We need a small two-wheel robot car that follows a black line, sold as a kit for children of 7 to 12. We'd supply it to a big educational toy company that puts its own name on the box and reopens the price every year. Plan on 10,000 a year. It sells in the middle of the market, so every part gets questioned on cost. I also don't want a small change after the next price round to mean starting over with expensive tooling.

The child builds it at the kitchen table with the hand tools in the box, with no glue and no soldering, and should be able to see where the wires go in the finished car. It follows the customer's printed mats: black lines 15 to 20 mm wide on white, with corners sharp enough that it must turn on the spot. It has to work by a window and under lamps. I want at least 0.4 m/s on the flat with fresh cells. It runs at 4.5 V from ordinary AA cells, and it's programmed through the USB mini-B lead that already comes in the customer's boxes.

Finished, it has to fit their storage tray: 170 mm wide, 130 long and 110 high, and under 450 g with cells. Children lean on things, so it should take 40 N from a hand on the middle of its top. Changing cells must need a tool to reach them, but must not mean taking the car apart or leave a loose screw on the carpet. It has to pass EN 62115 for electric toys, so think about a wheel held still by a hand and a cell put in backwards.

The designer's answer:

## What the brief fixes

Turning on the spot needs two separately driven wheels on one axle, plus a third point of support. I take 0.39 kg as the working mass, so the weight is 3.8 N. The worst static case is the 40 N hand over the axle: 20 N a wheel, plus 1.4 N of the car's own weight. A wheel held by a hand sets the electrical case.

## Fitting cells, motors and boards into the tray

The motors lie lengthwise, each with a right-angle gearbox. The battery box slides between them, between two decks. The controller stands on top and the sensors hang in front.

| Choice | Taken | Alternative | Why it loses |
|---|---|---|---|
| Cells | between the motors | behind them | Sensors reach 51 mm ahead of the axle and motors 51 behind; a 52 mm box turned crosswise makes 154 mm, over 130 |
| | | on the top deck | The gearbox mounts let the deck drop only 5 mm: 98 − 5 + 18 = 111 mm, over 110, and the cells rise about 22 mm |
| Wheel | 65 mm | 50 mm | At 135 rpm it gives 0.35 m/s, under 0.4 |
| Motor mount | tapped 2 mm steel cheek | 3 mm plate and nut | 5.4 mm instead of 2 widens the car by 7 mm and puts nuts in the battery's path |
| Rear support | ball | swivel wheel | It swings round on reversing and pushes the tail off the line |
| Decks | routed sheet | moulded tray | Each change of layout needs tool work |

Across the car, from the middle: battery box to 26 mm, steel cheek 27 to 29, gear case to 49, tyre 53 to 75. That makes 150 mm. The decks stand 26 mm apart. This holds the 18 mm box on its 2.5 mm runners and leaves 5.5 mm above it for the latch arm and the motor wires.

## Speed and torque at the wheel

Four gear stages give 4 × 3 × 2 × 2 = 48 to 1. At 135 rpm the car runs at π × 0.065 × 135 / 60 = 0.46 m/s, and the motor turns at 6,480 rpm.

About a quarter of the weight rests on the ball. If the ball slides, it drags 1 N × 0.3 = 0.3 N; I allow 0.15 N more for the tyres. Each wheel then needs 0.45 × 0.0325 / 2 = 0.007 N m. The drive gives 0.012 N m at 135 rpm, is rated at 0.02 and stalls at 0.06.

At stall the last mesh carries 0.06 / 0.008 = 7.5 N on teeth of module 0.5 and 2.9 mm face, roughly 16 MPa, a quarter of the 65 or so at which acetal yields.

## A wheel hung outside its gearbox

The output gear, its shaft and both journals are one acetal moulding. It runs in a 6.5 mm bore in the case and a 3.1 mm bore in the lid. The hand load acts 13.8 mm outside the shaft's shoulder. There the section is 5.4 mm round with flats 3.7 apart, a modulus of about 10 mm³: 21.4 × 13.8 / 10 = 30 MPa. Inboard of the gear the shaft narrows to 4.2 mm, and the 24 N at its tail gives 24 × 9.7 / 7.3 = 32 MPa. Both are about half of acetal's yield, but the sums leave out the sharp inner corners at these steps, which need a radius before the mould is cut.

The wheel slides onto the shaft with 0.1 mm of play, and a screw holds it against the shoulder. A socket 0.02 mm tight would take about 80 N to push on, which is hard for a seven-year-old.

One bent steel cradle carries both gearboxes, so one piece sets both axles. It is weakest across its countersunk screws, 47 mm from the wheel's middle, where a modulus of about 6 mm³ is left: 21.4 × 47 / 6 = 168 MPa. That is too much for soft steel: DC01 may give at 140. The cradle is made of HC340LA, which yields at 340 MPa, twice that stress, at a higher price. Two M3 screws per gearbox bite on four threads in the cheek. At 0.3 kN of clamp, the washer puts about 10 MPa on the ABS.

## Seeing the line and nothing else

Three infrared receivers look down, one in the middle and one 15 mm to each side, with emitters between them at 8.25 mm. On a 15 mm line an outer lens reaches the line after 15 − 2.5 − 7.5 = 5 mm of drift, and the middle one leaves it only after 4 + 7.5 = 11.5 mm. With the outer receivers at 23.3 mm they would reach it at 13.3, and in between the software couldn't know the side on a first drift. The emitters flash. Each receiver is read lit and unlit, and the difference drops the room's light, unless that already saturates the receiver. Black hoods shade the receivers from the emitters beside them.

The lenses stand 3.2 mm off the floor. The cells and motors sit behind the axle and hold the tail down, but a hard stop can still lift it. Two skids, 1.5 mm off the floor and 36 mm ahead of the axle, stop the nose at 2.4°. The lenses keep about 3.2 − 47 × 1.5 / 36 = 1.2 mm.

## Cells behind a screw, in a drawer

The box slides in from the rear with 0.3 mm of play to the cheeks, until two pegs meet the lower deck. An arm on its lid then latches 0.8 mm deep in the upper deck. I estimate 1.5 N of finger force to free it. Out of the car, the lid opens with one captive screw. Ribs beside each plus contact let only a cell's narrow pole through, so a reversed cell makes no contact.

## Materials and processes

At 10,000 cars, and 20,000 of each paired piece, moulds pay for the shaped plastic. The moulded walls get 0.6° of draft in general. Where a bought part sits, as in the motor's bed, the switch's seat and the hoods, the moulds have exchangeable inserts. They are dearer at first, but another motor or switch then takes a new insert and not a new mould.

| Pieces | Material | Process | What it asks of the shape |
|---|---|---|---|
| Decks | clear polycarbonate, 3 mm | routed | flat, inner corners of 1 mm or more for a 2 mm cutter |
| Cradle | steel HC340LA, 2 mm | stamped, bent, tapped | one thickness, inner bends of 2 mm |
| Rims, gear cases and lids | ABS | injection moulded | even walls, hollow hubs |
| Gears, caster cup and seat | acetal | injection moulded | bores along the draw |
| Battery box and lid, hoods | ABS, clear for box and lid, black for the hoods | injection moulded | catch formed through a floor opening |
| Motor straps | TPU | injection moulded | stretches over lugs |
| Sensor bracket | polycarbonate | injection moulded | cored uprights |
| Tyres | natural rubber | moulded | stretched off the core |
| Battery contacts | nickel-plated brass, 0.4 mm | stamped | folded clips |
| Contact springs | spring steel | coiled | soldered to the contacts |
| Boards | FR4 | etched and soldered | |

Acrylic decks can crack in a fall and cut a child. Polycarbonate doesn't splinter like that, but routing it costs more than laser cutting.

Motors, brass pillars, the 14 mm ball, gear pins, screws, switch and connectors are bought in, mostly in common sizes, which helps in the price talks.

## Wires a child can plug in

Every lead the child connects ends in a plug, and the deck slots pass the finished plugs: 11.5 × 6.5 mm for one of 9.8 × 5.7, for instance. The sensor lead runs under the lower deck and rises beside the battery box. The battery lead has one flat coil of slack, so it stays plugged in while the box is drawn out: its shorter wire has about 107 mm outside the box and needs about 106 to reach round the lid's rear edge. That is too tight, so both wires should be made some 10 mm longer.

A stalled motor takes 0.85 A. The controller measures that and cuts the drive; a resettable fuse for each motor backs it up. It holds 0.25 A, over the 0.2 A that a motor takes on the flat, and trips at 0.5 A. One that trips at 0.8 A would be slow at 0.85 A.

## Order of assembly and service

1. The factory closes the gearboxes, solders the boards and fits the contacts.
2. Gearboxes and motors go on the cradle, and the cradle on the lower deck.
3. Caster, sensor bracket and pillars follow. The sensor board gets its supply plug before it is screwed to the bracket.
4. The upper deck comes down with the plugs passed through its slots, then the controller goes on.
5. The wheels are slid on and screwed; the battery box goes in last.

The rear pillars stand about 1 mm behind the motors' tails, so a motor can't be drawn out to the rear. With the wheel off, two M3 screws free the whole gear motor sideways.

## Check against the brief

| Target | Verdict |
|---|---|
| 170 × 130 × 110 mm | Met: 150 × 118 × 98, over latch, lenses and wire loops |
| Under 450 g | Budget 345 g, sum of the pieces nearer 390; to be weighed |
| 0.4 m/s | 0.46 calculated; to be tested |
| Turn on the spot | Met by two separate drives: the ball's side drag takes 0.3 × 48 / 128 × 0.0325 = 0.004 N m a wheel and the tyres' scrub about 0.003, of the rated 0.02 |
| Line of 15 to 20 mm | To be tested on the mats: at 15 mm an outer lens reaches the line at 5 mm of drift, before the middle one leaves it at 11.5 |
| Window and lamp light | To be tested, once the receivers' load is worked out for full daylight |
| 40 N on top | To be tested: cradle 168 MPa of its 340, shaft 32 of 65 without its sharp corners, and decks about 6; tyres and plugs not worked out |
| 4.5 V, AA, USB mini-B | Met: three cells, socket on the controller |
| Cells behind a tool, no loose screw | Met: the box slides out whole, and a washer keeps the lid's one screw in place |
| Hand tools, no glue or solder | Met in principle, with wheels that slide on; to be tried with children |
| Wires visible | Met from above or below: clear decks, and a battery box of clear ABS, which costs more than black |
| EN 62115 | To be tested |
| Changes without costly tooling | Met for the decks; where bought parts sit, a new mould insert does; other changes to moulded pieces, and to the stamped cradle, still need tool work, to be priced before the tools are ordered |
| Cost | Not costed: needs quotes for pieces and tools at 10,000 a year, and a target price from the customer |

Weak spots:

- The play in its socket lets a wheel wobble a little: up to 0.1 / 8.5 × 32.5 = 0.4 mm at the tread.
- If the current measurement fails, only the fuse keeps a held motor from overheating. It has to be tested on fresh and weak cells, and it must not trip in normal starts or in a warm car. At its rated 0.02 N m a motor takes at least 0.85 × 0.02 / 0.06 = 0.28 A, more than the fuse holds, so a long climb or a rubbing wheel may trip it. Either a fuse has to be found that holds this load and still trips well below 0.85 A, or the rated load must come down.
- Without encoders, straight running off the line depends on how alike the motors are.

## Tests before release

The tests in the table and the fuse's hold up the car's release, first of all the wheel held by a hand and the 40 N on top.

design.py (build123d, millimetres) builds the pieces and their assembly, and ends with product, the parts list, where each made piece names the folder of its shop programs. Its other words: bodies: what moves as one, the first standing still; joins: how the copies of a body hold; joints: a tree, each at 0 in the pose drawn; holds_by: the pair that keeps a setting, or hand, or load; stops: copies that meet at the end of a range; couples: gears, screws, belts and cables; rolls: how it runs on the floor; springs: their two ends; cables: drawn only; order: each copy with the way it comes from, and how far; show: about six seconds of the product at work; slack: loose by nature, but captive; along: threaded on before the wire is fixed; yearly: how many are made in a year; spec: the ratings, loads, sizes and flows of such a product; drives: what moves each axis. Part 1 of 3:

FILE: design.py
"""Two-wheel line-following robot car. The axle lies along x, and the car drives toward -y."""
import math
from functools import cache

from build123d import *

DRAFT = 0.6
SLOPE = math.tan(math.radians(DRAFT))
BELOW = (Align.CENTER, Align.CENTER, Align.MAX)
ABOVE = (Align.CENTER, Align.CENTER, Align.MIN)
SIDES = (1, -1)
UP, DOWN, FORE, AFT = [0, 0, 1], [0, 0, -1], [0, -1, 0], [0, 1, 0]
M2_CLEAR, M25_CLEAR, M3_CLEAR = 2.4, 2.8, 3.4
WASHER_T = 0.5

# Wheels
TYRE_D, TYRE_W, TRACK = 65, 22, 128
AXLE_Z = TYRE_D / 2
TREAD_PITCHES, TREAD_DEPTH, GROOVE_W, SHOULDER_AT = 26, 0.9, 1.3, 5.8
RIM_D, RIM_W, RIM_BORE, FLANGE_T = 53, 21, 44.4, 1.8
BEAD_D, BEAD_STRETCH, SEAT_RIB = 49.6, 0.025, (2.2, 0.9)
SPOKES, SPOKE_T, SPOKE_SUNK, SPOKE_TIP, SPOKE_VALLEY, SPOKE_RIB = 5, 3.2, 1.3, 4.8, 10, 2.4
HUB_D, HUB_BORE, HUB_RECESS, HUB_END = 15.6, 12.2, 14, -13.8
SOCKET_BOSS, SOCKET_PLAY, SOCKET_TOP = 8.6, 0.1, -3.3  # the wheel slides on, and its screw holds it
WHEEL_TURNS = (1, 2)  # in teeth of the output gear

# Decks
DECK_T, DECK_W, DECK_R, DECK_GAP = 3, 86, 2.5, 26
LOWER_Z = 22
LOWER_TOP = LOWER_Z + DECK_T
UPPER_Z = LOWER_TOP + DECK_GAP
UPPER_TOP = UPPER_Z + DECK_T
LOWER_FRONT, UPPER_FRONT, DECK_REAR = -26, -24.5, 60
STANDOFF_AF, STANDOFF_X, STANDOFF_YS, STANDOFF_TAP = 5.5, 37.5, (-20, 55), 7  # the rear ones clear the motors' tails whichever way they are turned
STANDOFF_DRILL, POST_EDGE = 9.5, 0.5
STANDOFFS = [(s * STANDOFF_X, y) for y in STANDOFF_YS for s in SIDES]
NOTCH_FRONT, NOTCH_X = -13, 28.4
NOTCH_STEP, NOTCH_INNER, NOTCH_REAR = 14, 26.3, 49.6
# Each slot passes the largest plug of its lead: XH 3-way 9.8 x 5.7 in front, PH 5-way 11.8 x 4.5 and PH 4-way 9.8 x 4.5 above.
FRONT_SLOT, FRONT_SLOT_SIZE = (7.5, -19.5), (11.5, 6.5)
HARNESS_SLOT, HARNESS_SLOT_SIZE = (27.7, 37.5), (15, 5.6)
LEAD_SLOT, LEAD_SLOT_SIZE = (-5, 39.5), (51, 6)
TIE_SLOT = (30.5, -9)
HOOK_SLOT = [(32.5, 42), (37, 42), (37, 36)]
CLIP_AT = (30, 48.5)

# Gear motor: x points from the axle to the motor, z outboard from the cradle
GEARBOX_X = 29
CASE_FRONT, CASE_REAR, CASE_H, CASE_W, CASE_WALL, CASE_R = -12, 24, 22.5, 20, 1.5, 4
SEAM_RAMP = (14.5, 16.5)
NECK_END, NECK_W, LUG_X, LUG = 32, 18, 29.5, (2.4, 3.6, 1.8)
MOUNT_X, MOUNT_PITCH, MOUNT_HOLE = 20.5, 17.5, 3.4  # TT gear motor pattern
MOUNT_BOSS = 7.6  # the seat of an M3 washer
MOUNT_BOSS_FOOT = MOUNT_BOSS + CASE_W * SLOPE
MOUNTS = [(MOUNT_X, s * MOUNT_PITCH / 2) for s in SIDES]
PEG_X, PEG_D = -4.5, 2.5
FRONT_SCREW_Y, FRONT_SCREW_Z, TOP_SCREW_Z, SPOT_FACE = 3.3, 3.9, 6.2, 0.5
CASE_PILOT, CASE_CLEAR, CASE_SPOT = 1.5, 2.1, 4.2
CASE_PILOT_L, CASE_LUG = 7, (5.2, 4.2)
MODULE, BACKLASH, PRESSURE = 0.5, 0.08, math.radians(20)
PINION_TEETH, CROWN_TEETH, FIRST_TEETH, SECOND_TEETH, SMALL_TEETH, LARGE_TEETH = 8, 32, 12, 36, 16, 32  # 4 x 3 x 2 x 2 = 48 to 1
SHIFT, MIDDLE_SHIFT = 0.3, 0.15
PIN_X = MODULE * (SMALL_TEETH + LARGE_TEETH) / 2
# With all play taken up, the spur centres open by 0.15 and the contact ratio stays over 1.2; the third gear stays 0.4 off the motor's pinion.
PIN_D, PIN_L, PIN_Z, PIN_BORE, PIN_SOCKET, PINION_GRIP = 2, 20, 1, 2.08, 2.02, 0.03
CROWN_FOOT, CROWN_Z, CROWN_DISC, CROWN_RING, CROWN_TIPS = 3.7, 5.8, 1.4, (8, 9), (1.72, 1.64)
SECOND_Z, SECOND_FACE, THIRD_Z, THIRD_FACE, OUTPUT_Z, OUTPUT_FACE = 8.7, 2.3, 13.3, 1.8, 15.5, 2.9
CROWN_TOP, END_PLAY, GEAR_HUB = 11.2, 0.1, 4.4
TAIL_D, TAIL_END, IDLER_D, IDLER_END, JOURNAL_D, RUN_PLAY = 3, 3, 4.2, 8.8, 6.4, 0.1
SHAFT_D, SHAFT_AF, SHAFT_L = 5.4, 3.7, 8.5  # TT wheel shaft
SHOULDER_Z = TRACK / 2 + HUB_END - GEARBOX_X
MOTOR_D, MOTOR_AF, MOTOR_L, MOTOR_SHAFT, MOTOR_NOSE, MOTOR_TAIL = 20.1, 15.1, 25, 8, (6.15, 1.7), (10, 2)  # FA-130 frame with the 8 mm shaft, to hold it and its gears
BED_PLAY, NOSE_PLAY = 0.2, 0.06
MOTOR_Z = CASE_W / 2
TAB_Y, TAB_AT, TAB_OUT, CAPACITOR_AHEAD = 5.5, 23.5, 2.5, 1.5
PINION_AT, PINION_L, STRAP_T, STRAP_W, STRAP_END_W, STRAP_STRETCH = 2, 4.5, 1, 7, 13.6, 0.4

# Cradle
CRADLE_T, CRADLE_R, CRADLE_WEB, CRADLE_NOSE, CRADLE_EYE, CRADLE_SINK = 2, 2, (-7, 13), -10, 4, 6.72  # seat of ISO 10642 M3
# Each cheek has four full M3 threads: they strip at about 2 kN, and a clamp of 0.3 kN puts 10 MPa on the ABS under each washer.
CRADLE_BEND = LOWER_TOP + CRADLE_T + CRADLE_R
CRADLE_SCREWS = [(s * 17, y) for y in (-2, 8) for s in SIDES]

# Battery box: y runs back from its front face, z up from its floor
BOX_W, BOX_H, BOX_R, BOX_EDGE, BOX_SEAM, BOX_FRONT, BOX_FOOT = 52, 18, 3.5, 2, 8, -16, 2.5
BOX_L, BOX_WALL = 75, 1.5
BOX_Z = LOWER_TOP + BOX_FOOT
CATCH_XS, TONGUE_END, SLIT_W, LATCH_LOW = (-20.5, -6.6), 3, 1, 4
SLIT_TOPS, CATCH_GROOVE = (2, 3.5, 1.8), (4, 0.2, 0.6)
BARB_Z, BARB_OUT, BARB_W, LOOP_Y, LOOP_T = 4.8, 0.6, 7, 2.3, 1
CELL_L, CELL_PITCH, CELL_Z = 50.3, 15.6, 9  # three AA cells, IEC LR6
BULKHEAD_T, BULKHEAD_W, BULKHEAD_TOP, BULKHEAD_FRONT = 1.4, 43, 14, 6  # the contacts' legs grip on the draft
KEY_GAP, KEY_W, KEY_PROUD, KEY_TOP, SIGN = 6.5, 1.2, 0.6, 12, (4, 1, 0.3)  # ribs that only a cell's plus pole passes, and the signs
CONTACT_T, CONTACT_R, CONTACT_GAP, CONTACT_LEG, CONTACT_W, CONTACT_CORNER, CONTACT_YOKE = 0.4, 0.4, 1.4, 9.6, 6, 1, 1.6
SPRING_D, SPRING_WIRE, SPRING_FITTED, SPRING_FREE = 5.5, 0.5, 4.2, 6.6
CONTACT_FACE = CONTACT_GAP / 2 + CONTACT_T
BULKHEAD_REAR = BULKHEAD_FRONT + 2 * CONTACT_FACE + CELL_L + SPRING_FITTED
LID_SCREW, LID_SCREW_L, LID_BOSS, LID_WELL, LID_SINK, LIP_DEPTH, REAR_LIP_X = (-9, 70.3), 12, 7, 4.6, 2, 4, -18
INSERT_D, INSERT_L, RETAINER, RETAINER_Z = 3, 4, (4, 0.5), 9  # M2 heat-set insert and retaining washer
SWITCH_X, SWITCH_BODY, SWITCH_KNOB, SWITCH_TRAVEL = 8, (12.6, 5, 6), 3, 3
LEAD_EXIT, LEAD_TAB, LEAD_PITCH, LEAD_PINCH = (18.5, 13.3), 7, 2.8, 0.1
# The box is a drawer between the decks: on two runners, under two rails, between the cradle's cheeks, up to two stop pegs, behind a latch.
DRAWER_PLAY, RUNNER_X, RAIL_X, RAIL_T = 0.3, 21.5, 13.5, 1.2
RUNNER_YS, RAIL_YS, GUIDE_YS = (4, 8, 30, 38, 70, 72), (26, 38, 70, 72), (9, 13, 34, 38)  # where their ramps begin and end
STOP_X, STOP_Y, STOP_D, STOP_L = 17.5, 70, 3.6, 5
RAIL_TOP = UPPER_Z - BOX_Z - DRAWER_PLAY
LATCH_W, LATCH_TS, LATCH_ROOT, LATCH_END, LATCH_CATCH, LATCH_BARB, LATCH_WINDOW = 8, (2, 1.6), 46, 83, 70.3, 1.1, (12, 6.5)  # it stands 0.8 in the deck; a finger frees it with 1.5 N and a pull draws it further in
LATCH_KNEE = LATCH_ROOT + RAIL_TOP - BOX_H

# Caster
CASTER_Y, BALL_D, CUP_D, CUP_LIP, CUP_FLANGE, CASTER_SCREW_X = 48, 14, 17.6, 3.5, 2, 12.6

# Controller
PCB_T = 1.6
POST_AF, POST_H = 5, 8
CONTROL_W, CONTROL_L, CONTROL_Y, CONTROL_R = 54, 48, 5.5, 3
CONTROL_Z = UPPER_TOP + POST_H
CONTROL_HOLES = [(sx * 24, sy * 21) for sy in SIDES for sx in SIDES]
PIN_PITCH, PIN_HOLE = 2.54, 1
HEADER, HEADER_FLOOR, JUMPER_W, JUMPER_L, LINK_L = (7.4, 4.6, 9.6), 5, 2.5, 14, 11
HEADERS = [(-16.8, 15.8), (-14, 21.2), (19.3, -1.5), (19.3, 3.9)]
USB_X, USB, USB_PROUD, USB_PEG_SPAN, USB_PEG_BACK = -15.2, (7.7, 9.2, 4), 1.5, 4.4, 5.85  # USB mini-B, Lumberg 2486 01
STRIP_W, STRIP_H, STRIP_FACE, STRIP_MOUTH = 5, 4.6, 1.6, (1, 4.4, 2.9)
FRONT_STRIP_Y, FRONT_STRIP_WAYS, FRONT_LOADED, SIDE_STRIP_X, SIDE_STRIP_WAYS = -21.4, 16, slice(6, 15), 25, 11
PH, XH = (2, 6, 4.8), (2.5, 7, 6.1)  # JST PH and XH: pitch, depth, height
SIDE_ENTRY = {PH: (6.25, 7.6, 0.75), XH: (7.6, 11.5, 1)}  # JST S-PH-K and S-XH-A-1: from the mouth to the pins and to the feet's end, and the pins' holes
SENSOR_PORT, MOTOR_PORT, BATTERY_PORT, PORT_MOUTH, SOCKET_PIN = -5, 7.1, 17, 26.75, 3.4
PORT_TYPES = [(SENSOR_PORT, 5, PH), (MOTOR_PORT, 4, PH), (BATTERY_PORT, 2, XH)]

# Sensor board: y up, z toward the front
SENSOR_W, SENSOR_H, SENSOR_R, SENSOR_FACE, SENSOR_Z = 68, 13.6, 2, -42, 13.3
SENSOR_BACK = SENSOR_FACE + PCB_T
SENSOR_HOLES = [(s * 30, 2.6) for s in SIDES]
RECEIVER_X, EMITTER_X, OPTIC_Y, OPTIC_END = 15, 8.25, -2.4, -10.1
SMALL_OPTIC, LARGE_OPTIC, EMITTER_D, OPTIC_Z = 5, 8, 5, 1
SMALL_HOOD, LARGE_HOOD = (7.4, 4.2, 0.9), (10.4, 6.2, 3.4)  # width, depth, upper end
HOOD_PEG_D, HOOD_PEG_Y = 1.4, -5.2
# The emitters flash at 70 mA (8 mW/sr) and give the floor about 2.7 mW/cm2 under each receiver, so all three have the same load.
# Each receiver is read lit and unlit, and the difference is free of the room's light.
SIGNAL_X, SIGNAL_MOUTH, LINK_SPAN, LINK_HEADER, LINK_FLOOR, SUPPLY_PORT = 3.6, 10.1, 11.1, (7.4, 4, 6.6), 2, (20.5, -3)
BRACKET_T, BRACKET_FOOT, BRACKET_BAR, BRACKET_ARM, UPRIGHT, UPRIGHT_AT, WING_X = 2, 3, 7.2, 12, 6.6, (26, -21.5), 16.7
WING_SCREW, WING_BOSS = (-18.7, -21.5), 4
SKID_Y, SKID_Z, SKID_R = -36, 1.5, 7  # a hard stop tips the car 2.4 degrees onto the skids, with the optics still 1.2 off the floor
PIN_RELIEF = (2, 2.2)  # in the centre hood, over the signal socket's pins

WIRE_D, BEND_R = 1.4, 4.5


def cored_hole(d, length):
    """A drafted hole that stands on z = 0, where it is d across, and narrows upward; downward if length is negative."""
    radii = (d / 2, d / 2 - abs(length) * SLOPE)
    return Cone(*radii[::1 if length > 0 else -1], abs(length), align=ABOVE if length > 0 else BELOW, mode=Mode.SUBTRACT)


# ---------------------------------------------------------------- decks and posts

def lower_deck_plan():
    notch = [(NOTCH_X, NOTCH_FRONT), (DECK_W, NOTCH_FRONT), (DECK_W, NOTCH_REAR), (NOTCH_INNER, NOTCH_REAR), (NOTCH_INNER, NOTCH_STEP), (NOTCH_X, NOTCH_STEP)]
    with BuildSketch() as plan:
        with Locations((0, (LOWER_FRONT + DECK_REAR) / 2)):
            RectangleRounded(DECK_W, DECK_REAR - LOWER_FRONT, DECK_R)
        for s in SIDES:
            Polygon(*[(s * x, y) for x, y in notch[::s]], align=None, mode=Mode.SUBTRACT)
        fillet([v for v in plan.vertices() if NOTCH_FRONT - 0.1 < v.Y < NOTCH_REAR + 0.1], 1)
        for s in SIDES:  # notches for the battery box's stop pegs
            SlotCenterPoint((s * STOP_X, DECK_REAR), (s * STOP_X, BOX_FRONT + STOP_Y + DRAWER_PLAY), STOP_D + 2 * DRAWER_PLAY, mode=Mode.SUBTRACT)
        fillet([v for v in plan.vertices() if v.Y > DECK_REAR - 0.1 and abs(v.X) < NOTCH_INNER], 1.2)
        with Locations(*STANDOFFS, *CRADLE_SCREWS, *[(s * UPRIGHT_AT[0], UPRIGHT_AT[1]) for s in SIDES]):
            Circle(M3_CLEAR / 2, mode=Mode.SUBTRACT)
        with Locations(*[(s * CASTER_SCREW_X, CASTER_Y) for s in SIDES]):
            Circle(M25_CLEAR / 2, mode=Mode.SUBTRACT)
        with Locations(WING_SCREW):
            Circle(M2_CLEAR / 2, mode=Mode.SUBTRACT)
        with Locations(FRONT_SLOT):
            RectangleRounded(*FRONT_SLOT_SIZE, 1.5, mode=Mode.SUBTRACT)
    return plan.sketch


def make_lower_deck():
    with BuildPart() as deck:
        extrude(lower_deck_plan(), DECK_T)
    return deck.part


def upper_deck_plan():
    with BuildSketch() as plan:
        with Locations((0, (UPPER_FRONT + DECK_REAR) / 2)):
            RectangleRounded(DECK_W, DECK_REAR - UPPER_FRONT, DECK_R)
        with Locations(*STANDOFFS):
            Circle(M3_CLEAR / 2, mode=Mode.SUBTRACT)
        with Locations(*[(x, CONTROL_Y + y) for x, y in CONTROL_HOLES]):
            Circle(M25_CLEAR / 2, mode=Mode.SUBTRACT)
        with Locations(CLIP_AT):
            Circle(M2_CLEAR / 2, mode=Mode.SUBTRACT)
        with Locations(HARNESS_SLOT):
            SlotOverall(*HARNESS_SLOT_SIZE, rotation=90, mode=Mode.SUBTRACT)
        with Locations(LEAD_SLOT):
            SlotOverall(*LEAD_SLOT_SIZE, mode=Mode.SUBTRACT)
        with Locations((0, BOX_FRONT + LATCH_CATCH - LATCH_WINDOW[1] / 2)):
            RectangleRounded(*LATCH_WINDOW, 1, mode=Mode.SUBTRACT)
        with Locations(*[(s * TIE_SLOT[0], TIE_SLOT[1]) for s in SIDES]):
            SlotOverall(9, 3, rotation=90, mode=Mode.SUBTRACT)
        for a, b in zip(HOOK_SLOT, HOOK_SLOT[1:]):
            SlotCenterPoint(((a[0] + b[0]) / 2 + 1, (a[1] + b[1]) / 2), (b[0] + 1, b[1]), 2.2, mode=Mode.SUBTRACT)
    return plan.sketch


def make_upper_deck():
    with BuildPart() as deck:
        extrude(upper_deck_plan(), DECK_T)
    return deck.part


def hex_post(flats, length, thread, depth):
    corner, edge = flats / math.sqrt(3), POST_EDGE
    with BuildPart() as post:
        with BuildSketch():
            RegularPolygon(flats / 2, 6, major_radius=False)
        extrude(amount=length)
        with BuildSketch(Plane.XZ):
            Polygon((0, 0), (corner + 0.1 - edge, 0), (corner + 0.1, edge), (corner + 0.1, length - edge), (corner + 0.1 - edge, length), (0, length), align=None)
        revolve(axis=Axis.Z, mode=Mode.INTERSECT)
        with Locations(Plane.XY.offset(length), Plane(origin=(0, 0, 0), z_dir=(0, 0, -1))):
            Cylinder(thread / 2, depth, align=BELOW, mode=Mode.SUBTRACT)
    return post.part


def make_standoff():
    return hex_post(STANDOFF_AF, DECK_GAP, 3, STANDOFF_DRILL)


def make_board_post():
    return hex_post(POST_AF, POST_H, 2.5, POST_H)


# ---------------------------------------------------------------- wheels

def double_flat(d, flats):
    with BuildSketch() as section:
        Circle(d / 2)
        Rectangle(d + 1, flats, mode=Mode.INTERSECT)
    return section.sketch


SPOKE_FACE = RIM_W / 2 - SPOKE_SUNK
SPOKE_BACK = SPOKE_FACE - SPOKE_T


def seat_ribs():
    """Ribs across the rim's seat, which drive the tyre's beads."""
    with BuildPart() as ribs:
        with BuildSketch():
            with PolarLocations(BEAD_D / 2, 2):
                Trapezoid(SEAT_RIB[0], 2 * SEAT_RIB[1], 85, rotation=-90)
        extrude(amount=RIM_W / 2 - FLANGE_T + 0.2, both=True)
    return ribs.part


def make_rim():
    half, lip, bore, bead = RIM_W / 2, RIM_D / 2, RIM_BORE / 2, BEAD_D / 2
    hub, hollow, boss = HUB_D / 2, HUB_BORE / 2, SOCKET_BOSS / 2
    run = SPOKE_BACK - HUB_END
    with BuildPart() as rim:
        with BuildSketch(Plane.XY.offset(SPOKE_BACK)) as star:
            points = []
            for k in range(SPOKES):
                turn = Rot(0, 0, k * 360 / SPOKES)
                valley = Vector(SPOKE_VALLEY, 0).rotate(Axis.Z, 180 / SPOKES)
                points += [(turn * Pos(p)).position for p in (Vector(bore + 1, -SPOKE_TIP / 2), Vector(bore + 1, SPOKE_TIP / 2), valley)]
            Polygon(*points, align=None)
            fillet([v for v in star.vertices() if math.hypot(v.X, v.Y) < bore], 2)
        extrude(amount=SPOKE_T, taper=2)
        with BuildPart(mode=Mode.PRIVATE) as rib:
            with BuildSketch(Plane.XY.offset(SPOKE_BACK)):
                with Locations(((hub + bore) / 2, 0)):
                    Rectangle(bore - hub + 2, SPOKE_RIB)
            extrude(amount=-run, taper=DRAFT)
            with BuildSketch(Plane.XZ):
                Polygon((0, SPOKE_BACK), (0, 4 - half), (hub, 4 - half), (bore + 1, 7 - half), (bore + 1, SPOKE_BACK), align=None)
            extrude(amount=SPOKE_RIB, both=True, mode=Mode.INTERSECT)
            fillet([e for e in rib.edges() if e.length > SPOKE_RIB * 2 and e.bounding_box().max.Z < 0], 0.8)
        with PolarLocations(0, SPOKES):
            add(rib.part)
        with BuildSketch(Plane.XZ) as barrel:
            Polygon((bore, SPOKE_BACK), (bore + 0.25, -half + 1), (bore + 1.2, -half), (lip, -half), (lip, -half + FLANGE_T - 0.1), (bead, -half + FLANGE_T), (bead, half - FLANGE_T),
                    (lip, half - FLANGE_T + 0.1), (lip, half), (bore + 1.2, half), (bore + 0.1, half - 1), align=None)
            fillet([v for v in barrel.vertices() if abs(v.Y) > half - 0.01], 0.6)
            Polygon((0, HUB_END), (hub - 0.8, HUB_END), (hub - run * SLOPE, HUB_END + 0.6), (hub, SPOKE_BACK), (0, SPOKE_BACK), align=None)
        revolve(axis=Axis.Z)
        add(seat_ribs())
        with BuildSketch(Plane.XZ):
            Polygon((0, SOCKET_TOP), (boss - 0.1, SOCKET_TOP), (boss, HUB_END + 2), (hollow - run * SLOPE, HUB_END + 2), (hollow, SPOKE_FACE - 2), (HUB_RECESS / 2 - 0.3, SPOKE_FACE - 2),
                    (HUB_RECESS / 2, SPOKE_FACE), (0, SPOKE_FACE), align=None)
        revolve(axis=Axis.Z, mode=Mode.SUBTRACT)
        socket = Plane.XY.offset(HUB_END) * double_flat(SHAFT_D + SOCKET_PLAY, SHAFT_AF + SOCKET_PLAY)
        extrude(socket, SHAFT_L + 0.2, taper=DRAFT, mode=Mode.SUBTRACT)
        Hole(CASE_CLEAR / 2)
        chamfer([e for e in rim.edges() if abs(e.center().Z - HUB_END) < 0.01 and math.hypot((e @ 0).X, (e @ 0).Y) < boss], 0.4)
    return rim.part


@cache
def tyre_skin(sunk=0.0):
    """The running face and the shoulders, closed to the axis; sunk: the floor of the tread's grooves."""
    r, half, crown = TYRE_D / 2, TYRE_W / 2, TYRE_W / 2 - 3.5
    with BuildPart() as skin:
        with BuildSketch(Plane.XZ):
            with BuildLine():
                ThreePointArc((r - 1 - sunk, -crown), (r - sunk, 0), (r - 1 - sunk, crown))
                for s in SIDES:
                    ThreePointArc((r - 1 - sunk, s * crown), (r - 2.15 - sunk * 0.8, s * (half - 1.2 - sunk * 0.2)), (r - 4, s * (half + sunk * 0.2)))
                    if sunk:
                        Line((r - 4, s * (half + sunk * 0.2)), (0, s * (half + sunk * 0.2)))
                    else:
                        ThreePointArc((r - 4, s * half), (r - 5.1, s * (half - 0.2)), (RIM_D / 2, s * (RIM_W / 2 - 0.2)))
                        Line((RIM_D / 2, s * (RIM_W / 2 - 0.2)), (0, s * (RIM_W / 2 - 0.2)))
                end = half + sunk * 0.2 if sunk else RIM_W / 2 - 0.2
                Line((0, -end), (0, end))
            make_face()
        revolve(axis=Axis.Z)
    return skin.part


def tyre_hollow():
    """The air inside the tyre, and the seat of its beads and lips, which are stretched on the rim."""
    r, seat = TYRE_D / 2, RIM_W / 2 - FLANGE_T
    bead, lip = (d * (1 - BEAD_STRETCH) / 2 for d in (BEAD_D, RIM_D))
    side = [(r - 2.6, 3), (r - 3.6, seat - 1.7), (r - 4.6, seat - 0.9), (bead, seat - 2.2), (bead, seat),
            (lip, seat + 0.1), (lip, seat + 0.9), (RIM_D / 2, RIM_W / 2 - 0.3), (RIM_D / 2, TYRE_W), (0, TYRE_W)]
    with BuildPart() as hollow:
        with BuildSketch(Plane.XZ):
            Polygon(*side, *[(x, -z) for x, z in side[::-1]], align=None)
        revolve(axis=Axis.Z)
        add(seat_ribs())
    return hollow.part


def tread_groove(path, width, side):
    """One groove across the tread, along path (round the tyre, across it)."""
    outline = [(y + width / 2, side * z) for y, z in path] + [(y - width / 2, side * z) for y, z in path[::-1]]
    with BuildPart() as groove:
        with BuildSketch(Plane.YZ.offset(TYRE_D / 2 - 6)):
            Polygon(*outline[::side], align=None)
        extrude(amount=7)
        add(tyre_skin(TREAD_DEPTH), mode=Mode.SUBTRACT)
    return groove.part


@cache
def tyre_tread():
    """The tyre's outside: three ring grooves, staggered chevrons between them, and shoulder blocks."""
    chevron, shoulder = [(3, 0.05), (0.6, 2.2), (-2.4, SHOULDER_AT - 0.05)], [(0.4, SHOULDER_AT + 0.05), (-0.8, TYRE_W / 2 + 1)]
    grooves = [(tread_groove(path, GROOVE_W * wider, s), stagger) for s, stagger in zip(SIDES, (0, 0.5)) for path, wider in ((chevron, 1.3), (shoulder, 1.2))]
    with BuildPart() as tread:
        add(tyre_skin())
        with BuildSketch(Plane.XZ):
            for z, drop, width in ((-SHOULDER_AT, 0.6, GROOVE_W * 0.8), (0, 0, GROOVE_W * 0.65), (SHOULDER_AT, 0.6, GROOVE_W * 0.8)):
                with Locations((TYRE_D / 2 - drop, z)):
                    Rectangle(2 * (TREAD_DEPTH + 0.15), width)
        revolve(axis=Axis.Z, mode=Mode.SUBTRACT)
        add([Rot(0, 0, (k + stagger + 0.1) * 360 / TREAD_PITCHES) * groove for groove, stagger in grooves for k in range(TREAD_PITCHES)], mode=Mode.SUBTRACT, clean=False)
    return tread.part


def make_tyre():
    with BuildPart() as tyre:
        add(tyre_tread())
        add(tyre_hollow(), mode=Mode.SUBTRACT)
    return tyre.part


# ---------------------------------------------------------------- gear motor

def involute(angle):
    return math.tan(angle) - angle


def half_tooth(teeth, shift, radius):
    """Half the angle that a tooth takes at this radius."""
    base = MODULE * teeth / 2 * math.cos(PRESSURE)
    thickness = MODULE * (math.pi / 2 + 2 * shift * math.tan(PRESSURE)) - BACKLASH / 2
    return thickness / (MODULE * teeth) + involute(PRESSURE) - involute(math.acos(min(base / radius, 1)))


def gear_plan(teeth, shift, phase=0.0):
    """An involute wheel; phase, in pitches, turns the first tooth off +x."""
    pitch = MODULE * teeth / 2
    root, tip = pitch + MODULE * (shift - 1.25), pitch + MODULE * (shift + 1)
    start = max(root, pitch * math.cos(PRESSURE))
    flank = (start, (2 * start + tip) / 3, tip)
    at = lambda r, a: Vector(r * math.cos(a), r * math.sin(a))
    edges = []
    for k in range(teeth):
        middle, following = (2 * math.pi * (k + n + phase) / teeth for n in (0, 1))
        up, down = ([at(r, middle + s * half_tooth(teeth, shift, r)) for r in flank] for s in (-1, 1))
        foot = half_tooth(teeth, shift, start)
        gap = [down[0], *([at(root, middle + foot), at(root, following - foot)] if root < start else []), at(start, following - foot)]
        edges += [Edge.make_three_point_arc(*up), Edge.make_line(up[2], down[2]), Edge.make_three_point_arc(*down[::-1]), *map(Edge.make_line, gap, gap[1:])]
    return Face(Wire(edges))


def toothed(teeth, shift, z, phase=0.0):
    return Plane.XY.offset(z) * gear_plan(teeth, shift, phase)


def make_motor_pinion():
    with BuildPart() as pinion:
        extrude(toothed(PINION_TEETH, SHIFT, 0, 0.5), PINION_L)
        Cylinder((PIN_D - PINION_GRIP) / 2, PINION_L, align=ABOVE, mode=Mode.SUBTRACT)
    return pinion.part


def crown_section(radius, tip):
    """A crown tooth at this radius: the rack that the pinion rolls on there, up to tip from the motor's axis."""
    rolling = radius * PINION_TEETH / CROWN_TEETH
    lean = math.tan(math.acos(MODULE * PINION_TEETH / 2 * math.cos(PRESSURE) / rolling))
    half = math.pi * radius / CROWN_TEETH - rolling * half_tooth(PINION_TEETH, SHIFT, rolling) - BACKLASH / 2
    root = MOTOR_Z - CROWN_Z - CROWN_DISC
    side = [(min(half + (depth - rolling) * lean, math.pi * radius / CROWN_TEETH - 0.1), MOTOR_Z - depth) for depth in (root, tip)]
    return Face(Wire.make_polygon([(radius, y, z) for y, z in side] + [(radius, -y, z) for y, z in side[::-1]]))


def make_crown_gear():
    with BuildPart() as gear:
        with Locations((0, 0, CROWN_Z)):
            Cylinder(CROWN_RING[1] + 0.1, CROWN_DISC, align=ABOVE)
            Cylinder(GEAR_HUB / 2, CROWN_Z - CROWN_FOOT, align=BELOW)
        tooth = loft([crown_section(r, tip) for r, tip in zip(CROWN_RING, CROWN_TIPS)], ruled=True, mode=Mode.PRIVATE)
        with PolarLocations(0, CROWN_TEETH):
            add(tooth)
        extrude(toothed(FIRST_TEETH, SHIFT, CROWN_Z + CROWN_DISC), CROWN_TOP - CROWN_Z - CROWN_DISC)
        Cylinder(PIN_BORE / 2, CASE_W, align=ABOVE, mode=Mode.SUBTRACT)
    return gear.part


def make_second_gear():
    with BuildPart() as gear:
        extrude(toothed(SECOND_TEETH, -SHIFT, SECOND_Z, 0.5), SECOND_FACE)
        extrude(toothed(SMALL_TEETH, MIDDLE_SHIFT, SECOND_Z + SECOND_FACE, 0.5), OUTPUT_Z - END_PLAY - SECOND_Z - SECOND_FACE)
        with Locations((0, 0, OUTPUT_Z)):
            cored_hole(IDLER_D + RUN_PLAY, SECOND_Z - OUTPUT_Z)
    return gear.part


def make_third_gear():
    with BuildPart() as gear:
        with Locations((0, 0, CROWN_TOP + END_PLAY)):
            Cylinder(GEAR_HUB / 2, THIRD_Z - CROWN_TOP - END_PLAY, align=ABOVE)
        extrude(toothed(LARGE_TEETH, -MIDDLE_SHIFT, THIRD_Z), THIRD_FACE)
        extrude(toothed(SMALL_TEETH, MIDDLE_SHIFT, THIRD_Z + THIRD_FACE), CASE_W - CASE_WALL - END_PLAY - THIRD_Z - THIRD_FACE)
        Cylinder(PIN_BORE / 2, CASE_W, align=ABOVE, mode=Mode.SUBTRACT)
    return gear.part


def make_output_gear():
    with BuildPart() as gear:
        extrude(toothed(LARGE_TEETH, -MIDDLE_SHIFT, OUTPUT_Z, 0.5), OUTPUT_FACE)
        with Locations((0, 0, IDLER_END)):
            Cone(TAIL_D / 2 - (IDLER_END - TAIL_END) * SLOPE, TAIL_D / 2, IDLER_END - TAIL_END, align=BELOW)
        with Locations((0, 0, OUTPUT_Z)):
            Cone(IDLER_D / 2 - (OUTPUT_Z - IDLER_END) * SLOPE, IDLER_D / 2, OUTPUT_Z - IDLER_END, align=BELOW)
            Cylinder(JOURNAL_D / 2, SHOULDER_Z - OUTPUT_Z, align=ABOVE)
        extrude(Plane.XY.offset(SHOULDER_Z) * double_flat(SHAFT_D, SHAFT_AF), SHAFT_L, taper=DRAFT)
        chamfer(gear.edges().group_by(Axis.Z)[0] + gear.edges().group_by(Axis.Z)[-1], 0.3)
        with Locations((0, 0, SHOULDER_Z + SHAFT_L)):
            cored_hole(CASE_PILOT + 0.1, -SHAFT_L - 4.5)
    return gear.part


def case_plan(inset=0.0):
    with BuildSketch() as plan:
        with Locations(((CASE_FRONT + CASE_REAR) / 2, 0)):
            Rectangle(CASE_REAR - CASE_FRONT - 2 * inset, CASE_H - 2 * inset)
        fillet(plan.vertices().group_by(Axis.X)[0], CASE_R - inset)
        if not inset:
            fillet(plan.vertices().group_by(Axis.X)[-1], 1.5)
    return plan.sketch


def gear_room(z0, z1):
    """The room of the gears, drafted from z0 to z1, less the bosses of the two long screws."""
    with BuildPart() as room:
        extrude(Plane.XY.offset(z0) * case_plan(CASE_WALL), z1 - z0, taper=DRAFT)
        with Locations(*[(x, y, min(z0, z1)) for x, y in MOUNTS]):
            Cone(*(2.55, 2.55 + abs(z1 - z0) * SLOPE)[::1 if z1 > z0 else -1], abs(z1 - z0), align=ABOVE, mode=Mode.SUBTRACT)
    return room.part


def under_seam(reach=60):
    """All that lies on the lid's side of the seam, which steps up to the motor's axis."""
    with BuildPart() as side:
        with BuildSketch(Plane.XZ):
            Polygon((-reach, -reach), (reach, -reach), (reach, MOTOR_Z), (SEAM_RAMP[1], MOTOR_Z), (SEAM_RAMP[0], CASE_WALL), (-reach, CASE_WALL), align=None)
        extrude(amount=reach, both=True)
    return side.part


def motor_bed():
    """The room of the motor in the neck; its end wall leans away from the seam."""
    with BuildPart() as bed:
        extrude(Plane.YZ.offset(CASE_REAR - 0.1) * Pos(0, MOTOR_Z) * double_flat(MOTOR_D + BED_PLAY, MOTOR_AF + BED_PLAY), NECK_END - CASE_REAR + 0.1)
        for s in SIDES:
            split(bisect_by=Plane(origin=(CASE_REAR - 0.09, 0, MOTOR_Z), z_dir=(1, 0, s * SLOPE)))
        with Locations(Plane.YZ.offset(CASE_REAR) * Pos(0, MOTOR_Z)):
            Cylinder((MOTOR_NOSE[0] + NOSE_PLAY) / 2, 2, align=BELOW)
    return bed.part


def neck(side):
    """Half of the neck, with the lug for the strap; side 1 is the case's."""
    with BuildPart() as half:
        extrude(Plane.YZ.offset(CASE_REAR - 1) * Pos(0, MOTOR_Z) * double_flat(CASE_H - 0.3, NECK_W), NECK_END - CASE_REAR + 1)
        split(bisect_by=Plane.XY.offset(MOTOR_Z), keep=Keep.TOP if side > 0 else Keep.BOTTOM)
        split(bisect_by=Plane(origin=(NECK_END, 0, MOTOR_Z), z_dir=(1, 0, side * SLOPE)), keep=Keep.BOTTOM)
        with BuildSketch(Plane.XZ):
            z = MOTOR_Z + side * NECK_W / 2
            Polygon(*[(LUG_X - LUG[0] / 2, z), (LUG_X + LUG[0] / 2, z), (LUG_X - LUG[0] / 2 + 0.8, z + side * LUG[2]), (LUG_X - LUG[0] / 2, z + side * LUG[2])][::side], align=None)
        extrude(amount=LUG[1] / 2, both=True)
    return half.part


def mount_bosses(z):
    """The bosses round the two long screws, from the seam to their seats at z."""
    with BuildPart() as bosses:
        with BuildSketch(Plane.XY.offset(MOTOR_Z)):
            with Locations(*MOUNTS):
                Circle(MOUNT_BOSS_FOOT / 2)
        extrude(amount=z - MOTOR_Z, taper=DRAFT)
    return bosses.part


MOUNT_SEAT = CASE_W - WASHER_T
CASE_SCREWS = [Plane(origin=(CASE_FRONT + SPOT_FACE, s * FRONT_SCREW_Y, FRONT_SCREW_Z), z_dir=(-1, 0, 0)) for s in SIDES]
CASE_SCREWS += [Plane(origin=(0, s * (CASE_H / 2 - SPOT_FACE), TOP_SCREW_Z), z_dir=(0, s, 0)) for s in SIDES]


def make_gear_case():
    with BuildPart() as case:
        extrude(Plane.XY.offset(CASE_WALL) * case_plan(), CASE_W - CASE_WALL, taper=DRAFT)
        fillet(case.edges().group_by(Axis.Z)[-1], 1.1)
        add(under_seam(), mode=Mode.SUBTRACT)
        add(neck(1))
        with Locations(*[(x, y, MOUNT_SEAT) for x, y in MOUNTS]):
            Cylinder(MOUNT_BOSS / 2, WASHER_T, align=ABOVE, mode=Mode.SUBTRACT)
        add(mount_bosses(MOUNT_SEAT))
        add(gear_room(CASE_WALL, CASE_W - CASE_WALL), mode=Mode.SUBTRACT)
        add(motor_bed(), mode=Mode.SUBTRACT)
        with Locations((0, 0, CASE_W)):
            Cone(5, 4.7, 0.8, align=ABOVE)
        with Locations((PIN_X, 0, CASE_W)):
            Cone(2.2, 2, 2.4, align=ABOVE)
        with Locations((PIN_X, 0, PIN_Z + PIN_L + 0.3)):
            Cylinder(PIN_SOCKET / 2, 4, align=BELOW, mode=Mode.SUBTRACT)
        Hole((JOURNAL_D + RUN_PLAY) / 2)
        with Locations(*[(x, y, CASE_W) for x, y in MOUNTS]):
            cored_hole(MOUNT_HOLE, MOTOR_Z - CASE_W)
        with Locations(*CASE_SCREWS):
            Cylinder(CASE_SPOT / 2, 1, align=ABOVE, mode=Mode.SUBTRACT)
            Cylinder(CASE_CLEAR / 2, CASE_WALL, align=BELOW, mode=Mode.SUBTRACT)
    return case.part


def make_gear_lid():
    inner_x, inner_y = CASE_FRONT + CASE_WALL + 0.1, CASE_H / 2 - CASE_WALL - 0.1
    with BuildPart() as lid:
        extrude(Plane.XY.offset(MOTOR_Z) * case_plan(), -MOTOR_Z, taper=DRAFT)
        fillet(lid.edges().group_by(Axis.Z)[0], 0.9)
        add(under_seam(), mode=Mode.INTERSECT)
        add(neck(-1))
        add(mount_bosses(0))
        add(gear_room(MOTOR_Z, CASE_WALL), mode=Mode.SUBTRACT)
        add(motor_bed(), mode=Mode.SUBTRACT)
        with BuildSketch(Plane.XY.offset(CASE_WALL)):  # lugs for the front screws
            with Locations(*[(inner_x + CASE_LUG[0] / 2, s * FRONT_SCREW_Y) for s in SIDES]):
                Rectangle(*CASE_LUG)
        extrude(amount=FRONT_SCREW_Z + 2.1 - CASE_WALL, taper=DRAFT)
        with BuildSketch(Plane.XY.offset(CASE_WALL)):  # lugs for the top and bottom screws
            with Locations(*[(0, s * (inner_y - CASE_LUG[0] / 2)) for s in SIDES]):
                Rectangle(*CASE_LUG[::-1])
        extrude(amount=TOP_SCREW_Z + 2 - CASE_WALL, taper=DRAFT)
        with Locations((0, 0, CASE_WALL)):
            Cone(2.7, 2.6, SECOND_Z - END_PLAY - CASE_WALL, align=ABOVE)
        with Locations((PIN_X, 0, CASE_WALL)):
            Cone(2.2, 2.1, CROWN_FOOT - CASE_WALL, align=ABOVE)  # the tooth force keeps the crown on this boss
        with Locations((PIN_X, 0, PIN_Z)):
            Cylinder(PIN_SOCKET / 2, PIN_L, align=ABOVE, mode=Mode.SUBTRACT)
        with Locations((PEG_X, 0, 0)):
            Cone(PEG_D / 2 - 0.15, PEG_D / 2, CRADLE_T - 0.1, align=BELOW)
        with Locations((0, 0, SECOND_Z)):
            cored_hole(TAIL_D + RUN_PLAY, -SECOND_Z)
        with Locations(*MOUNTS):
            cored_hole(MOUNT_HOLE, MOTOR_Z)
        with Locations(*CASE_SCREWS):
            Cylinder(CASE_PILOT / 2, CASE_PILOT_L, align=BELOW, mode=Mode.SUBTRACT)
    return lid.part


STRAP_WINDOW = (LUG[0] + 0.2, LUG[1] + 0.3)
STRAP_LEG = CASE_REAR + MOTOR_L - (LUG_X - LUG[0] / 2) + 2.5
STRAP_WINDOW_Z = 2.5 + STRAP_STRETCH - STRAP_LEG + STRAP_WINDOW[0] / 2


def make_motor_strap():
    """A stirrup over the motor's end cap: z along the motor, from the cap's face."""
    with BuildPart() as strap:
        with BuildSketch(Plane.XZ) as section:
            with Locations((0, (STRAP_T - STRAP_LEG) / 2)):
                Rectangle(NECK_W + 2 * STRAP_T, STRAP_LEG + STRAP_T)
            fillet(section.vertices().group_by(Axis.Y)[-1], 1.2 + STRAP_T)
            with Locations((0, -STRAP_LEG)):
                RectangleRounded(NECK_W, 2 * STRAP_LEG, 1.2, mode=Mode.SUBTRACT)
        extrude(amount=STRAP_W / 2, both=True)
        Cylinder(STRAP_END_W / 2, STRAP_T, align=ABOVE)
        Hole(MOTOR_TAIL[0] / 2 + 0.1)
        with Locations((0, 0, STRAP_WINDOW_Z)):
            Box(2 * NECK_W, STRAP_WINDOW[1], STRAP_WINDOW[0], mode=Mode.SUBTRACT)
    return strap.part


def make_motor_can():
    """z along the shaft from the front face; the tabs stand on the flat at -y."""
    with BuildPart() as can:
        extrude(double_flat(MOTOR_D, MOTOR_AF), -MOTOR_L)
        fillet(can.edges().group_by(Axis.Z)[0] + can.edges().group_by(Axis.Z)[-1], 0.6)
        with Locations(*[(s * MOTOR_D / 2, 0, -MOTOR_L + 4.5) for s in SIDES]):  # crimps of the end cap
            Box(1.2, 4, 2.5, mode=Mode.SUBTRACT)
        Cylinder(MOTOR_NOSE[0] / 2, MOTOR_NOSE[1], align=ABOVE)
        with Locations((0, 0, -MOTOR_L)):
            Cylinder(MOTOR_TAIL[0] / 2, MOTOR_TAIL[1], align=BELOW)
        with Locations(*[(s * TAB_Y, -MOTOR_AF / 2 - TAB_OUT / 2, -TAB_AT) for s in SIDES]):
            Box(0.3, TAB_OUT, 1.6)
        with Locations((0, 0, -1)):
            Cylinder(6.6, MOTOR_L - 3, align=BELOW, mode=Mode.SUBTRACT)
        Hole(PIN_D / 2 + 0.03)
    return can.part


def make_motor_rotor():
    with BuildPart() as rotor:
        with Locations((0, 0, MOTOR_SHAFT)):
            Cylinder(PIN_D / 2, MOTOR_SHAFT + MOTOR_L + MOTOR_TAIL[1], align=BELOW)
        with Locations((0, 0, -1.1)):
            Cylinder(2, MOTOR_L - 3.2, align=BELOW)
        with Locations((0, 0, -4)):
            Cylinder(6.2, 12, align=BELOW)
    return rotor.part


def make_motor_capacitor():
    """A ceramic disc that bridges the motor's tabs; it lies ahead of its leads, clear of the strap's bend."""
    with BuildPart() as capacitor:
        with Locations((0, 0, CAPACITOR_AHEAD)):
            Cylinder(2, 1.2, rotation=(90, 0, 0))
        fillet(capacitor.edges().filter_by(GeomType.CIRCLE), 0.4)
        Box(2 * TAB_Y - 0.3, 0.5, 0.5)
    return capacitor.part


def cradle_cheek():
    """A cheek, in the car's y and z."""
    bend = CRADLE_BEND
    with BuildSketch() as cheek:
        with Locations((MOUNT_X, AXLE_Z)):
            SlotCenterToCenter(MOUNT_PITCH, 2 * CRADLE_EYE, rotation=90)
        with BuildSketch(mode=Mode.PRIVATE) as nose:
            Polygon((CRADLE_NOSE, bend + 1.5), (CRADLE_WEB[0], bend + 1.5), (CRADLE_WEB[0], bend), (CRADLE_WEB[1], bend), (CRADLE_WEB[1], bend + 1.5), (MOUNT_X, bend + 1.5),
                    (MOUNT_X, AXLE_Z + 6.5), (CRADLE_NOSE, AXLE_Z + 6.5), align=None)
            fillet(nose.vertices().group_by(Axis.X)[0].sort_by(Axis.Y)[-1], 5)
        add(nose.sketch)
        fillet([v for v in cheek.vertices() if abs(v.Y - bend - 1.5) < 0.01 or abs(v.Y - AXLE_Z - 6.5) < 0.01 and v.X > 0], 0.8)
        with Locations((PEG_X, AXLE_Z)):
            Circle(PEG_D / 2 + 0.1, mode=Mode.SUBTRACT)
        with Locations(*[(x, AXLE_Z + y) for x, y in MOUNTS]):
            Circle(1.5, mode=Mode.SUBTRACT)
    return cheek.sketch


def make_motor_cradle():
    bend = CRADLE_BEND
    with BuildPart() as cradle:
        with BuildSketch(Plane.XZ.offset(-CRADLE_WEB[1])):
            with Locations((0, LOWER_TOP + 10)):
                RectangleRounded(2 * GEARBOX_X, 20, CRADLE_R + CRADLE_T)
                RectangleRounded(2 * (GEARBOX_X - CRADLE_T), 20 - 2 * CRADLE_T, CRADLE_R, mode=Mode.SUBTRACT)
        extrude(amount=CRADLE_WEB[1] - CRADLE_WEB[0])
        split(bisect_by=Plane.XY.offset(bend), keep=Keep.BOTTOM)
        for x in (GEARBOX_X - CRADLE_T, -GEARBOX_X):
            extrude(Plane.YZ.offset(x) * cradle_cheek(), CRADLE_T, dir=(1, 0, 0))
        with Locations(*[(x, y, LOWER_TOP + CRADLE_T) for x, y in CRADLE_SCREWS]):
            CounterSinkHole(M3_CLEAR / 2, CRADLE_SINK / 2, CRADLE_T, counter_sink_angle=90)
    return cradle.part


# ---------------------------------------------------------------- battery box

def box_half(side, inset=0.0):
    """The outside of the lid (side 1) or the base (-1), or with inset the room inside it."""
    with BuildPart() as half:
        with BuildSketch(Plane.XY.offset(BOX_SEAM)):
            with Locations((0, BOX_L / 2)):
                RectangleRounded(BOX_W - 2 * inset, BOX_L - 2 * inset, BOX_R - inset)
        extrude(amount=side * ((BOX_H - BOX_SEAM if side > 0 else BOX_SEAM) - inset), taper=DRAFT)
        fillet(half.edges().group_by(Axis.Z)[-1 if side > 0 else 0], BOX_EDGE - inset * 0.8)
    return half.part


def rib(x, y, width, length, z0, z1):
    """A drafted rib or block that stands on z0; width and length hold at its free end z1."""
    grow = 2 * abs(z1 - z0) * SLOPE
    with BuildPart() as block:
        with BuildSketch(Plane.XY.offset(z0)):
            with Locations((x, y)):
                Rectangle(width + grow, length + grow)
        extrude(amount=z1 - z0, taper=DRAFT)
    return block.part


def ramped_rib(x, profile):
    """A drafted rib along y that stands on the first corner of its profile (y, z)."""
    (y0, z0), (y1, _) = profile[0], profile[-1]
    with BuildPart() as bar:
        add(rib(x, (y0 + y1) / 2, RAIL_T, abs(y1 - y0), z0, max((z for _, z in profile), key=lambda z: abs(z - z0))))
        with BuildSketch(Plane.YZ.offset(x)):
            Polygon(*profile, align=None)
        extrude(amount=RAIL_T, both=True, mode=Mode.INTERSECT)
    return bar.part


CATCH_X = sum(CATCH_XS) / 2
SWITCH_Y = BOX_L - BOX_WALL - 0.15
CELL_FRONT, CELL_REAR = BULKHEAD_FRONT + CONTACT_FACE, BULKHEAD_REAR - CONTACT_FACE
CELL_WAYS = [(-CELL_PITCH, 1), (0, -1), (CELL_PITCH, 1)]  # each cell's x, and the way along y that its plus pole points
GUIDE_X = GEARBOX_X - CRADLE_T - DRAWER_PLAY
LEAD_TAB_TOP = LEAD_EXIT[1] + 1.3
LEAD_XS = [LEAD_EXIT[0] + s * LEAD_PITCH / 2 for s in (-1, 1)]


def latch_cuts():
    """The two slits beside the catch, and the notch for the lid's tongue."""
    with BuildPart() as cuts:
        for x0, x1 in ((CATCH_XS[0] - SLIT_W / 2, CATCH_XS[0] + SLIT_W / 2), (CATCH_XS[1] - SLIT_W / 2, TONGUE_END + 0.15)):
            with BuildSketch(Plane.XZ.offset(1)):
                Polygon((x0, LATCH_LOW), (x1, LATCH_LOW), (x1 + 0.06, BOX_SEAM), (x0 - 0.06, BOX_SEAM), align=None)
            extrude(amount=-BOX_WALL - 1.2)
    return cuts.part


def switch_window():
    with BuildPart() as window:
        with Locations((SWITCH_X, BOX_L, BOX_SEAM)):
            Box(SWITCH_KNOB + SWITCH_TRAVEL + 1, 2 * BOX_WALL + 0.4, SWITCH_KNOB + 0.6)
    return window.part


def lid_notches():
    """The slits where they run on into the lid, the switch's window, and the notch for the tab that grips the leads."""
    with BuildPart() as notches:
        for x, top in zip((*CATCH_XS, TONGUE_END + SLIT_W / 2), SLIT_TOPS):
            with Locations((x, 0, BOX_SEAM)):
                Box(SLIT_W, 1, top, align=ABOVE)
        add(switch_window())
        add(rib(LEAD_EXIT[0], BOX_L - 0.5, LEAD_TAB + 0.4, 3, BOX_SEAM, LEAD_TAB_TOP + 0.1))
    return notches.part


def catch_groove():
    """The groove that runs on from the top of the outer slit."""
    length, depth, height = CATCH_GROOVE
    with BuildPart() as groove:
        with Locations((CATCH_XS[0] + (SLIT_W + length) / 2, depth, BOX_SEAM + SLIT_TOPS[0])):
            Box(length, BOX_L, height, align=(Align.CENTER, Align.MAX, Align.MAX))
    return groove.part


def barb_window():
    """The opening in the floor that lets the mould form the barb."""
    return rib(CATCH_X, (BOX_WALL + LOOP_Y + BARB_OUT) / 2, BARB_W, LOOP_Y + BARB_OUT - BOX_WALL + 0.1, -1, BARB_Z + BARB_OUT)


def screw_boss(z):
    """The boss of the lid's screw, tied to the rear wall, from z to the seam."""
    x, y = LID_SCREW
    with BuildPart() as boss:
        with BuildSketch(Plane.XY.offset(z)):
            with Locations(LID_SCREW):
                Circle(LID_BOSS / 2)
            with Locations((x, BOX_L - BOX_WALL - 0.6)):
                Rectangle(LID_BOSS - 2, 2)
        extrude(amount=BOX_SEAM - z, taper=DRAFT)
    return boss.part

def make_battery_box():
    floor, cells_y, side = BOX_WALL - 0.1, (BULKHEAD_FRONT + BULKHEAD_REAR) / 2, BOX_W / 2 - 0.3
    key_out, step = CONTACT_FACE + KEY_PROUD, CRADLE_T - BOX_FOOT
    with BuildPart() as box:
        add(box_half(-1))
        add(box_half(-1, BOX_WALL), mode=Mode.SUBTRACT)
        for y in (cells_y - 14, cells_y + 14):  # saddles for the cells
            add(rib(0, y, BOX_W - 2, 1, floor, CELL_Z - 2.5))
        with Locations(*[(x, cells_y, CELL_Z) for x, _ in CELL_WAYS]):
            Cylinder(7.25, CELL_L, rotation=(90, 0, 0), mode=Mode.SUBTRACT)
        for y in (BULKHEAD_FRONT, BULKHEAD_REAR):
            add(rib(0, y, BULKHEAD_W, BULKHEAD_T, floor, BULKHEAD_TOP))
        chamfer(box.edges().filter_by(Axis.X).group_by(Axis.Z)[-1], CONTACT_R)  # lead-in for the contacts, and room for their bends
        for x, way in CELL_WAYS:  # two ribs keep a reversed cell off the plus contact
            for s in SIDES:
                add(rib(x + s * (KEY_GAP + KEY_W) / 2, (BULKHEAD_REAR if way > 0 else BULKHEAD_FRONT) - way * key_out / 2, KEY_W, key_out, floor, KEY_TOP))
        with BuildSketch(Plane.XY.offset(BOX_WALL)):  # plus and minus under each cell
            with Locations(*[(x, cells_y + s * 20) for x, _ in CELL_WAYS for s in SIDES]):
                Rectangle(*SIGN[:2])
            with Locations(*[(x, cells_y + way * 20) for x, way in CELL_WAYS]):
                Rectangle(*SIGN[:2], rotation=90)
        extrude(amount=-SIGN[2], mode=Mode.SUBTRACT)
        for s in SIDES:  # seat of the switch
            add(rib(SWITCH_X + s * (SWITCH_BODY[0] / 2 + 0.65), SWITCH_Y - 2.4, 1, 6.4, floor, BOX_SEAM))
            add(rib(SWITCH_X + s * 5, SWITCH_Y - SWITCH_BODY[1] - 0.6, 4.2, 1, floor, BOX_SEAM - 0.5))
        add(rib(SWITCH_X, SWITCH_Y - 2, SWITCH_BODY[0] + 1, 1, floor, BOX_SEAM - SWITCH_BODY[2] / 2))
        add(switch_window(), mode=Mode.SUBTRACT)
        add(rib(LEAD_EXIT[0], BOX_L - BOX_WALL / 2, LEAD_TAB, BOX_WALL - 0.2, BOX_SEAM, LEAD_TAB_TOP))
        with Locations(*[(x, BOX_L, LEAD_EXIT[1] - WIRE_D / 2) for x in LEAD_XS]):  # slots that pinch the leads
            Box(WIRE_D - LEAD_PINCH, 4 * BOX_WALL, BOX_SEAM, align=ABOVE, mode=Mode.SUBTRACT)
        add(screw_boss(floor))
        with Locations((*LID_SCREW, BOX_SEAM)):
            Cylinder(INSERT_D / 2, INSERT_L + 2, align=BELOW, mode=Mode.SUBTRACT)
        for s in SIDES:  # runners that slide on the deck and, further in, on the cradle
            add(ramped_rib(s * RUNNER_X, list(zip(RUNNER_YS, (0, step, step, -BOX_FOOT, -BOX_FOOT, 0)))))
        with BuildSketch(Plane.XY.offset(BOX_SEAM)):  # guides between the cheeks
            for s in SIDES:
                Polygon(*[(s * x, y) for x, y in zip((side, GUIDE_X, GUIDE_X, side), GUIDE_YS)][::s], align=None)
        extrude(amount=BOX_EDGE + 1 - BOX_SEAM, taper=DRAFT)
        with Locations(*[(s * STOP_X, STOP_Y) for s in SIDES]):  # stop pegs
            Cone(STOP_D / 2 - (STOP_L - BOX_FOOT) * SLOPE, STOP_D / 2 + BOX_FOOT * SLOPE, STOP_L, align=BELOW)
        add(latch_cuts(), mode=Mode.SUBTRACT)
        add(barb_window(), mode=Mode.SUBTRACT)
        with BuildSketch(Plane.YZ.offset(CATCH_X)):  # the barb slopes 45 degrees underneath, and lets the lid go at about 5 N
            tip = LOOP_Y + BARB_OUT
            Polygon((BOX_WALL - 0.2, BARB_Z), (LOOP_Y, BARB_Z), (tip, BARB_Z + BARB_OUT), (tip, BARB_Z + BARB_OUT + 0.2), (BOX_WALL - 0.2, BOX_SEAM - 0.1), align=None)
        extrude(amount=BARB_W / 2 - 0.2, both=True)
    return box.part


LOOP_WINDOW = (BARB_W + 0.4, 2.3, BARB_Z - 0.05)
LID_ROOF = BOX_H - BOX_WALL + 0.1


def lid_lip(width):
    """A lip that centres the lid before its catch acts; the wall's inner face is y = 0."""
    tip = BOX_SEAM - LIP_DEPTH
    with BuildPart() as lip:
        with BuildSketch(Plane.YZ):
            Polygon((0.3, LID_ROOF), (-1.35, LID_ROOF), (-1.2, tip), (-0.7, tip), (-0.15, tip + 1.5), (-0.1, BOX_SEAM), (0.3, BOX_SEAM), align=None)
        extrude(amount=width, both=True)
        add(rib(0, 0, width, 4, LID_ROOF, tip), mode=Mode.INTERSECT)
    return lip.part


def latch_arm():
    """The arm on the lid whose barb stands in the upper deck's window; its end is pressed down to free the box."""
    (root_t, end_t), knee, barb = LATCH_TS, LATCH_KNEE, RAIL_TOP + LATCH_BARB
    with BuildPart() as arm:
        with BuildSketch(Plane.YZ) as profile:
            Polygon((LATCH_ROOT, BOX_H), (LATCH_ROOT + root_t * math.sqrt(2), BOX_H), (knee + root_t * math.tan(math.pi / 8), RAIL_TOP - root_t), (LATCH_END, RAIL_TOP - end_t),
                    (LATCH_END, RAIL_TOP + 0.8), (LATCH_END - 1.2, RAIL_TOP + 0.8), (LATCH_END - 3, RAIL_TOP),
                    (LATCH_CATCH, RAIL_TOP), (LATCH_CATCH, barb), (LATCH_CATCH - 1, barb), (LATCH_CATCH - 4.5, RAIL_TOP), (knee, RAIL_TOP), align=None)
            fillet([v for v in profile.vertices() if knee - 0.1 < v.X < knee + root_t], 2)
        extrude(amount=LATCH_W / 2, both=True)
    return arm.part


def make_battery_lid():
    roof, inside = LID_ROOF, BOX_W / 2 - BOX_WALL
    tongue = (CATCH_XS[1] + SLIT_W / 2 + 0.1, TONGUE_END)
    with BuildPart() as lid:
        add(box_half(1))
        add(box_half(1, BOX_WALL), mode=Mode.SUBTRACT)
        add(rib(sum(tongue) / 2, BOX_WALL / 2, tongue[1] - tongue[0] - 0.1, BOX_WALL - 0.1, BOX_SEAM, LATCH_LOW + 0.15))
        with BuildSketch(Plane.YZ.offset(CATCH_X)):  # the loop snaps on the barb, and slides off it when the lid is lifted
            Polygon((LOOP_Y - 0.05, roof), (LOOP_Y + 0.05, BARB_Z - 1.2), (LOOP_Y + 0.45, BARB_Z - 1.9), (LOOP_Y + LOOP_T - 0.05, BARB_Z - 1.9), (LOOP_Y + LOOP_T + 0.1, roof), align=None)
        extrude(amount=BARB_W / 2 + 2, both=True)
        with Locations((CATCH_X, BOX_WALL, LOOP_WINDOW[2])):
            Box(LOOP_WINDOW[0], 4, LOOP_WINDOW[1], align=ABOVE, mode=Mode.SUBTRACT)
        with Locations(*[Pos(s * inside, BOX_L / 2) * Rot(0, 0, -s * 90) for s in SIDES]):
            add(lid_lip(14))
        with Locations((REAR_LIP_X, BOX_L - BOX_WALL)):
            add(lid_lip(6))
        for y in (BULKHEAD_FRONT, BULKHEAD_REAR):  # ribs that keep the contacts down
            add(rib(0, y, 2 * CELL_PITCH + CONTACT_W, 1, roof, BULKHEAD_TOP + CONTACT_T + 0.1))
        add(rib(SWITCH_X - 5, SWITCH_Y - 1.4, 1, 4, roof, BOX_SEAM + SWITCH_BODY[2] / 2 + 0.05))
        add(screw_boss(roof))
        with Locations((*LID_SCREW, BOX_SEAM)):  # the well in which the screw's retaining washer rises
            cored_hole(LID_WELL, BOX_H - LID_SINK - BOX_WALL - BOX_SEAM)
        with Locations((*LID_SCREW, BOX_H)):
            CounterBoreHole(M2_CLEAR / 2, LID_WELL / 2, LID_SINK)
        for s in SIDES:  # rails under the upper deck
            add(ramped_rib(s * RAIL_X, list(zip(RAIL_YS, (BOX_H, RAIL_TOP, RAIL_TOP, BOX_H)))[::-1]))
        add(latch_arm())
        add(lid_notches(), mode=Mode.SUBTRACT)
        add(catch_groove(), mode=Mode.SUBTRACT)
    return lid.part


def make_lid_insert():
    with BuildPart() as insert:
        Cylinder(INSERT_D / 2, INSERT_L, align=BELOW)
        Hole(1)
    return insert.part
